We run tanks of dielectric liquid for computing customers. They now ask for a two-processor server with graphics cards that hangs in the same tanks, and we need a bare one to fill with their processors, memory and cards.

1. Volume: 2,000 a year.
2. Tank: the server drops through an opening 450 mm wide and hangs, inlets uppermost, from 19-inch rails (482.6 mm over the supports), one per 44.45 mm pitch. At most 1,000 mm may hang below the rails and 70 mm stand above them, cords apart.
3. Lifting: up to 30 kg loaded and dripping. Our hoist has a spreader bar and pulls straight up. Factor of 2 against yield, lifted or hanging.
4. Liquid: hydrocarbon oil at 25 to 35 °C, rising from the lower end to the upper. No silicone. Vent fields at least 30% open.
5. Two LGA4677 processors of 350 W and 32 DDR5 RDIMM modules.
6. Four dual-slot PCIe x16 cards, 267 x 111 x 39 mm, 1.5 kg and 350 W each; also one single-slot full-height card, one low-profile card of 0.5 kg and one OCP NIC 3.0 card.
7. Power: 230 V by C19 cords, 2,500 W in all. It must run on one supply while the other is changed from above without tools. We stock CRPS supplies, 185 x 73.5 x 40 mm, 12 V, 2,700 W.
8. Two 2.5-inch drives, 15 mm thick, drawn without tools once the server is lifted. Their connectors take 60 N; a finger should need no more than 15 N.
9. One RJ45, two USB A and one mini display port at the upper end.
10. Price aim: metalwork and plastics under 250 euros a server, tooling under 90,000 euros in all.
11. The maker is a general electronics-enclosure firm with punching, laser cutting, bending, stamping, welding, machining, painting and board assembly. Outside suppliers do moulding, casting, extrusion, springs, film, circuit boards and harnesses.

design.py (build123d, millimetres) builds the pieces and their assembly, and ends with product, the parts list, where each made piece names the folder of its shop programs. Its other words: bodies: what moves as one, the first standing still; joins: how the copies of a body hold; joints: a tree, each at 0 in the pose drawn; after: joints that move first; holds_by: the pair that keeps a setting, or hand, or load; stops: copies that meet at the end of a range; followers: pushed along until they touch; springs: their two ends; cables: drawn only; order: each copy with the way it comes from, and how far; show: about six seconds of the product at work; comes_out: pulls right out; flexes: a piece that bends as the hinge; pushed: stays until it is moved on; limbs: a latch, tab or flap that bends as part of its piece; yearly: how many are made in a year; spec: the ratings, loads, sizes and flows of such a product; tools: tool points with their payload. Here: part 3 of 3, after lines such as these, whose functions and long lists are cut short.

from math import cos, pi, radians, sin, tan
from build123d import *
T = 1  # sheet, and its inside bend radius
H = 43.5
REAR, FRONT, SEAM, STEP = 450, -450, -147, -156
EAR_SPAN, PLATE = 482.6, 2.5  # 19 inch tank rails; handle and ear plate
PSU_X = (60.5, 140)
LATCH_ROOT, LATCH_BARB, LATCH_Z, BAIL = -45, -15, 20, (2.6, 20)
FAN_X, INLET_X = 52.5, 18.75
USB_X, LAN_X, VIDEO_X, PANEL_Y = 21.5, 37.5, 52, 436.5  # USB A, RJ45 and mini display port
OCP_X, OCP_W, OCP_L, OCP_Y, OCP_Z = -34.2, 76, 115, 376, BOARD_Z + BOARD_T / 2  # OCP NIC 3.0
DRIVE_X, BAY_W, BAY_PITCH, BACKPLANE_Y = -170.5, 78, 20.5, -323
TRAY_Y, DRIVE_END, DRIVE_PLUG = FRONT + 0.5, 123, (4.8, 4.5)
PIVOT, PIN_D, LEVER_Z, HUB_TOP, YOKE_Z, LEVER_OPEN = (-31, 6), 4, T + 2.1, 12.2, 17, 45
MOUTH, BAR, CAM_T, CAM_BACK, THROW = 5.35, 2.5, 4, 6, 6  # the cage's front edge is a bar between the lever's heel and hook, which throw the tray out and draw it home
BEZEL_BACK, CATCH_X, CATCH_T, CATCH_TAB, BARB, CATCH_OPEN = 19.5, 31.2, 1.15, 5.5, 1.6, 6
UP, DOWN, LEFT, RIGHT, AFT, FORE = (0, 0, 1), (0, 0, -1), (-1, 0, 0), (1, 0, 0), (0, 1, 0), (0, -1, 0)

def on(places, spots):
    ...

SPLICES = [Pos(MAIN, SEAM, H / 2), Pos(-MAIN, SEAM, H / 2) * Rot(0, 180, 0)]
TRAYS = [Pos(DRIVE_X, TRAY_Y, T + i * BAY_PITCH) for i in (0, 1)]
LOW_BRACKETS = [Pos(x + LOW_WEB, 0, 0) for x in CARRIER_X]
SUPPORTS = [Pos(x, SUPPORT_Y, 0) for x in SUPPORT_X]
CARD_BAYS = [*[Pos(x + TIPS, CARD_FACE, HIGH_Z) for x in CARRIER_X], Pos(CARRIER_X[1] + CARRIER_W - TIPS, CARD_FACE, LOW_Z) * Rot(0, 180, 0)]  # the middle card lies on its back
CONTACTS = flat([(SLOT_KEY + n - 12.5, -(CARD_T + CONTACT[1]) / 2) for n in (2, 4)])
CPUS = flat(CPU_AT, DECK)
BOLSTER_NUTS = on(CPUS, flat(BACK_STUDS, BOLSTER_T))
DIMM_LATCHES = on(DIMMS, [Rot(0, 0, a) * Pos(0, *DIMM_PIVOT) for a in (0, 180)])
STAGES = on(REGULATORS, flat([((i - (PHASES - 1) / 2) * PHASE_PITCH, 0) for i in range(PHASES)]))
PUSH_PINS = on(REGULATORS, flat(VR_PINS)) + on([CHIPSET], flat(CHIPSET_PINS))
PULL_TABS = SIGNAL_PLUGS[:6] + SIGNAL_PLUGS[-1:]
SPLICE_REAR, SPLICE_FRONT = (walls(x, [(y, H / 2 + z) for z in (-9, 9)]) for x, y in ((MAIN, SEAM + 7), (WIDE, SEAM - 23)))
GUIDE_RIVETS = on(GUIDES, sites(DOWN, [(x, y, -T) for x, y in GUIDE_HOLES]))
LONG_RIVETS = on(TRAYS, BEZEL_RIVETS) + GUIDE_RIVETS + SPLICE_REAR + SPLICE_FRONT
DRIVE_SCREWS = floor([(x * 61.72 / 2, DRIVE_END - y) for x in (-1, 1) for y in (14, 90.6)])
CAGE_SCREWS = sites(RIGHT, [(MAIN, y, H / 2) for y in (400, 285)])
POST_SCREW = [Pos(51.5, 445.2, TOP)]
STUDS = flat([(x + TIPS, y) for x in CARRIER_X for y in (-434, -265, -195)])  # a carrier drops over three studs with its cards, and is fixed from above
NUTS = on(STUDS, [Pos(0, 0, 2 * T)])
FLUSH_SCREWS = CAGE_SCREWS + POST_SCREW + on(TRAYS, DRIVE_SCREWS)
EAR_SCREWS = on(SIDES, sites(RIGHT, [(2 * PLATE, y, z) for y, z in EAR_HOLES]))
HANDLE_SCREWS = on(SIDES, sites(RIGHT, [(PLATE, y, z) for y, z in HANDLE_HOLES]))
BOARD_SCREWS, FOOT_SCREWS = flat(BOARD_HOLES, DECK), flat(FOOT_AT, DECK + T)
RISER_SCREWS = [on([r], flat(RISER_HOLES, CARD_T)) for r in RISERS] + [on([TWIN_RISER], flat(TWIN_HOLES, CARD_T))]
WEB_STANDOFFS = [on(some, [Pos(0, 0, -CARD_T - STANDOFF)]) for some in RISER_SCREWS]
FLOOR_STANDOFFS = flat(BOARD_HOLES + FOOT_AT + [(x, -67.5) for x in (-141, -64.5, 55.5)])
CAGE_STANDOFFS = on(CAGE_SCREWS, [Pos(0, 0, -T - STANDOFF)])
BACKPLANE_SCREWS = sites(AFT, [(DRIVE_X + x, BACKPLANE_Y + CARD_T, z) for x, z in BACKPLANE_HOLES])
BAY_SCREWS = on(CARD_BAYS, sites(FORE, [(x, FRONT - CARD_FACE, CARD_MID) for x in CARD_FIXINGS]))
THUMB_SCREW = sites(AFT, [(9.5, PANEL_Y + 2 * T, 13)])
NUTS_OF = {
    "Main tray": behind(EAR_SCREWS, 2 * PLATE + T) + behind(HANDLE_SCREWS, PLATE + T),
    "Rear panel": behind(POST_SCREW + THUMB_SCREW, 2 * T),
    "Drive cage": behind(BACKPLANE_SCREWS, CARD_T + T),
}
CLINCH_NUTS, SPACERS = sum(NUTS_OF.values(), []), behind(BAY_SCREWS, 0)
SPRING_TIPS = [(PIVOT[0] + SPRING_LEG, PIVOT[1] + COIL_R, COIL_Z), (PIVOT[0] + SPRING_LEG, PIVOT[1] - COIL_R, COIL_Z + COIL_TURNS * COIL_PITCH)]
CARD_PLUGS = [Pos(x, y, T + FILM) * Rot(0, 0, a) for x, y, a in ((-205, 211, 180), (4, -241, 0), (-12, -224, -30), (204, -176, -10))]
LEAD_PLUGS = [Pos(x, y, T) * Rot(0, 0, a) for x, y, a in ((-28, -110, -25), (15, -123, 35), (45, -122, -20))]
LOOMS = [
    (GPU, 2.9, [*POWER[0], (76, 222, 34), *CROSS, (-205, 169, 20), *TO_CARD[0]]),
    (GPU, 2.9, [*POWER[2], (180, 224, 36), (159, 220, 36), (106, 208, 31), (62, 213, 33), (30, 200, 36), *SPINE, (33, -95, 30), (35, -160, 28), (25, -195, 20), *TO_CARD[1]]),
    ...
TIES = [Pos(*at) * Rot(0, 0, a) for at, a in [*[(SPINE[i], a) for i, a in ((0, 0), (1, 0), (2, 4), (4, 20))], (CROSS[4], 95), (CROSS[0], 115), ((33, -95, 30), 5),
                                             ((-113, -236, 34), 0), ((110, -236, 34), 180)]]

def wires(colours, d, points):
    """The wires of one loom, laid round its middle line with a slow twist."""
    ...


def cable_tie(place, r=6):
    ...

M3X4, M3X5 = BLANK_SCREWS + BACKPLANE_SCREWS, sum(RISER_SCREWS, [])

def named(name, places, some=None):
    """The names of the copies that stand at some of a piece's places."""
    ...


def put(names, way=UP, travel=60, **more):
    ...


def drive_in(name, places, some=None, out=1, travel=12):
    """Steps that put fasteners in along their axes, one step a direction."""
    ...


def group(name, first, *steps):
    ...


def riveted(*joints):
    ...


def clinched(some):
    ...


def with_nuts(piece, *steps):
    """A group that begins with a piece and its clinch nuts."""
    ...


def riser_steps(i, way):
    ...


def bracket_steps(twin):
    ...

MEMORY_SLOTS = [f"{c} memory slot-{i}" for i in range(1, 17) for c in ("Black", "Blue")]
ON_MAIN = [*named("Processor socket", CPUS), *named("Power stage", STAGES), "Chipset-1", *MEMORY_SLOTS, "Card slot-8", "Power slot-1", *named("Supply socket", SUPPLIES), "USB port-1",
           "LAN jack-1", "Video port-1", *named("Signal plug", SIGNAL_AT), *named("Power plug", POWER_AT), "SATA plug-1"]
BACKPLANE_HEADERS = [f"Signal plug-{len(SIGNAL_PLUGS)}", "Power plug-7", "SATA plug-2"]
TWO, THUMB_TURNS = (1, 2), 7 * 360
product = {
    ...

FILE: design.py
    "joints": [j for i, x, z in zip(TWO, PSU_X, (T, T + BAY_PITCH)) for j in (
        {"name": f"supply {i}", "type": "slide", "on": "chassis", "moves": f"supply {i}", "at": [x, REAR, T], "axis": AFT, "range": [0, 200], "comes_out": True, "after": {f"latch {i}": 3.5}},
        {"name": f"latch {i}", "type": "hinge", "on": f"supply {i}", "moves": f"latch {i}", "at": [x + 0.4, REAR + LATCH_ROOT, T + LATCH_Z], "axis": DOWN, "range": [0, 3.5],
         "flexes": f"Supply latch-{i}"},
        {"name": f"handle {i}", "type": "hinge", "on": f"supply {i}", "moves": f"handle {i}", "at": [x + FAN_X, REAR + BAIL[0], T + BAIL[1]], "axis": RIGHT, "range": [0, 90], "holds_by": "hand"},
        {"name": f"tray {i}", "type": "slide", "on": "chassis", "moves": f"tray {i}", "at": [DRIVE_X, TRAY_Y, z], "axis": FORE, "range": [0, 130], "comes_out": True,
         "after": {f"lever {i}": LEVER_OPEN}},
        {"name": f"lever {i}", "type": "hinge", "on": f"tray {i}", "moves": f"lever {i}", "at": [DRIVE_X + PIVOT[0], TRAY_Y + PIVOT[1], z], "axis": DOWN, "range": [0, LEVER_OPEN],
         "after": {f"catch {i}": CATCH_OPEN}, "holds_by": [f"Tray bezel-{i}", f"Tray lever-{i}"]})] + [
        {"name": f"memory latch {i + 1}", "type": "hinge", "on": "chassis", "moves": f"memory latch {i + 1}", "at": list(p.position), "axis": RIGHT if i % 2 else LEFT, "range": [0, 35],
         "holds_by": [MEMORY_SLOTS[i // 2], f"Memory latch-{i + 1}"]} for i, p in enumerate(DIMM_LATCHES)] + [
        {"name": "network blank", "type": "slide", "on": "chassis", "moves": "network blank", "at": [OCP_X, PANEL_Y, OCP_Z], "axis": AFT, "range": [0, 40], "comes_out": True,
         "after": {"thumb screw": THUMB_TURNS}},
        {"name": "thumb screw", "type": "screw", "on": "chassis", "moves": "thumb screw", "at": list(THUMB_SCREW[0].position), "axis": AFT, "pitch": 0.5, "range": [0, THUMB_TURNS],
         "comes_out": True}],  # off its thread; it stays in its ferrule and leaves with the blank
    "followers": [{"joint": f"tray {i}", "between": [f"Tray lever-{i}", "Drive cage-1"], "pushed": True} for i in TWO],

    "limbs": [{"name": f"catch {i}", "of": f"Tray bezel-{i}", "box": [[CATCH_X - 2, -CATCH_TAB - 1, 0], [CATCH_X + 2, BEZEL_BACK - 0.2, 19]], "at": list((TRAYS[i - 1] * Pos(CATCH_X + 0.6, BEZEL_BACK - 0.2, 9)).position),
               "axis": UP, "range": [0, CATCH_OPEN]} for i in TWO],
    "stops": [s for i in TWO for s in (
        {"joint": f"supply {i}", "at": 0, "between": [f"Supply-{i}", "Supply cage-1"]},
        {"joint": f"tray {i}", "at": 0, "between": [f"Tray bezel-{i}", "Drive cage-1"]},
        {"joint": f"lever {i}", "at": LEVER_OPEN, "between": [f"Tray lever-{i}", f"Tray bezel-{i}"]})],
    "springs": [{"copy": f"Lever spring-{i}", **{end: [f"{body} {i}", list((TRAYS[i - 1] * Pos(tip)).position)] for end, body, tip in zip(("from", "to"), ("tray", "lever"), SPRING_TIPS)}} for i in TWO],
    "cables": [w for loom in LOOMS for w in wires(*loom)] + [cable_tie(place) for place in TIES],
    "order": [
        {"put": ["Main tray-1"]}, *clinched(FLOOR_STANDOFFS), *drive_in("Clinch nut", CLINCH_NUTS, NUTS_OF["Main tray"]), put("Rear liner-1"),
        group("front tray", "Front tray-1", *drive_in("Stud", STUDS, out=-1)), put("@front tray", FORE),
        put("Seam strip-1"), put(named("Wall splice", SPLICES)), *riveted("seam rear", "seam front"), *drive_in("Long rivet", LONG_RIVETS, SPLICE_REAR + SPLICE_FRONT),
        put("Supply divider-1"), group("supply cage", "Supply cage-1", *clinched(CAGE_STANDOFFS)), put("@supply cage"),

        group("network cage", "Network cage-1", put("Card guide-1", RIGHT, 20), put("Card guide-2", LEFT, 20), *drive_in("Long rivet", LONG_RIVETS, GUIDE_RIVETS)), put("@network cage"),
        group("backplane", "Backplane-1", put(named("Drive socket", TRAYS), FORE), put([*BACKPLANE_HEADERS, "Pull tab-7"], AFT)),
        with_nuts("Drive cage", put("@backplane", AFT), *drive_in("Short screw", M3X4, BACKPLANE_SCREWS)), put("@drive cage"), with_nuts("Rear panel"), put("@rear panel"),
        put(["Wall bracket-1", *named("Card support", SUPPORTS)]),
        *riveted("supply cage", "network cage", "rear panel", "wall bracket", "drive cage", "support"), *drive_in("Flush screw", FLUSH_SCREWS, CAGE_SCREWS),
        group("left carrier", "Left carrier-1", *clinched(WEB_STANDOFFS[0]), *riser_steps(0, RIGHT)),
        group("right carrier", "Right carrier-1", *clinched(WEB_STANDOFFS[1] + WEB_STANDOFFS[2]), *riser_steps(1, RIGHT), *riser_steps(2, LEFT)),
        group("card holder", "Card holder-1", *clinched(WEB_STANDOFFS[3]), *riser_steps(3, LEFT)),
        put([f"{n} liner-1" for n in ("Left", "Middle", "Right")]), put(named("Low bracket", LOW_BRACKETS)), put("@card holder"), *riveted("low bracket", "card holder"),
        group("front panel", "Front panel-1", *drive_in("Spacer", SPACERS, out=-1)), put("@front panel", FORE), *riveted("front panel"),
        put(named("Card bracket", CARD_BAYS)), *drive_in("Bracket screw", BAY_SCREWS), put("@left carrier"), put("@right carrier"), put(named("Nut", NUTS)),
        put("Handle-1", RIGHT), put("Handle-2", LEFT), *drive_in("Handle screw", HANDLE_SCREWS), put("Ear-1", RIGHT), put("Ear-2", LEFT), *drive_in("Ear screw", EAR_SCREWS),
        *[{"put": [f"Handle sleeve-{i}"], "path": [[0, -10, 0], [60 * out, 0, 0]]} for i, out in ((1, 1), (2, -1))],
        group("board", "Main board-1", put(ON_MAIN + named("Slot contact", CONTACTS) + named("Choke", STAGES) + named("Memory latch", DIMM_LATCHES) + named("Pull tab", PULL_TABS)[:-1]), put("Network socket-1", AFT),
              put(named("Backplate", CPUS) + named("Backplate film", CPUS), DOWN), put(named("Bolster plate", CPUS) + named("Bolster film", CPUS) + named("Bolster nut", BOLSTER_NUTS)),
              put(named("Regulator pad", CPUS)), put([*named("Regulator sink", CPUS), "Chipset sink-1"]), put(named("Push pin", PUSH_PINS))),
        {"put": ["@board"], "path": [[0, -2, 0], [0, 0, 60]]}, *drive_in("Board screw", BOARD_SCREWS), put(named("Socket cap", CPUS)),
        group("network blank", "Network blank-1", put(["Ferrule-1", "Thumb screw-1"], AFT, 12)), put("@network blank", AFT),
        group("twin riser", "Twin riser-1", put(["Card slot-6", "Card slot-7"], LEFT)),
        group("left bay", *bracket_steps(True), put("@twin riser", LEFT, 130), *drive_in("Riser screw", M3X5, RISER_SCREWS[5])), put("@left bay"),
        group("middle bay", *bracket_steps(False), *riser_steps(4, LEFT)), put("@middle bay"),
        *drive_in("Foot screw", FOOT_SCREWS), *drive_in("Flush screw", FLUSH_SCREWS, POST_SCREW),
        put(named("Card plug", CARD_PLUGS) + named("Lead plug", LEAD_PLUGS)),
        *[s for i in TWO for s in (
            group(f"bezel {i}", f"Tray bezel-{i}", put(f"Tray lever-{i}"), put(f"Lever spring-{i}")),
            group(f"tray {i}", f"Tray pan-{i}", put(f"@bezel {i}", FORE), put([f"Long rivet-{2 * i - 1}", f"Long rivet-{2 * i}"], DOWN), put(f"Lever rivet-{i}"),
                  put(f"Drive-{i}", AFT, 110), *drive_in("Flush screw", FLUSH_SCREWS, on([TRAYS[i - 1]], DRIVE_SCREWS))),
            put(f"@tray {i}", FORE, 135),  # with its lever open
            put([f"Supply{n}-{i}" for n in ("", " contacts", " fan", " inlet", " latch", " tab", " handle")], AFT, 205))],
    ],
    "show": [
        {"move": {"latch 1": 3.5, "handle 1": 90, "catch 2": CATCH_OPEN}, "seconds": 0.6},
        {"move": {"lever 2": LEVER_OPEN, "tray 2": THROW, "memory latch 17": 35, "memory latch 18": 35}, "seconds": 0.6},
        {"move": {"supply 1": 150, "tray 2": 100}, "seconds": 1.6},
        {"move": {"supply 1": 0, "tray 2": THROW}, "seconds": 1.6},
        {"move": {"lever 2": 0, "tray 2": 0, "memory latch 17": 0, "memory latch 18": 0}, "seconds": 0.6},
        {"move": {"latch 1": 0, "handle 1": 0, "catch 2": 0}, "seconds": 0.6},
        {"light": True, "seconds": 0.6},
    ],
    "spec": {
        "size": [EAR_SPAN, None, H], "volts": 230, "watts": 2500,
        "mates": [["Supply-1", "CRPS"], ["Supply cage-1", "CRPS bay"], ["Supply inlet-1", "C20"], ["Drive-1", "drive 2.5"],
                  ["Network cage-1", "OCP NIC bay"], ["Slot blank-1", "PCIe bracket"], ["LAN jack-1", "RJ45 jack"]],
        "loads": [{"on": f"{n}-{i}", "newtons": 170, "way": AFT} for n in ("Handle", "Ear") for i in TWO],
        "work": [{"drive": f"lever {i}", "by": "finger", "out": f"tray {i}", "travel": 5, "newtons": 60} for i in TWO],
        "swap": {"pull": AFT, "grip": "Supply handle-1", "release": "latch 1", "tools": False},
    },
}
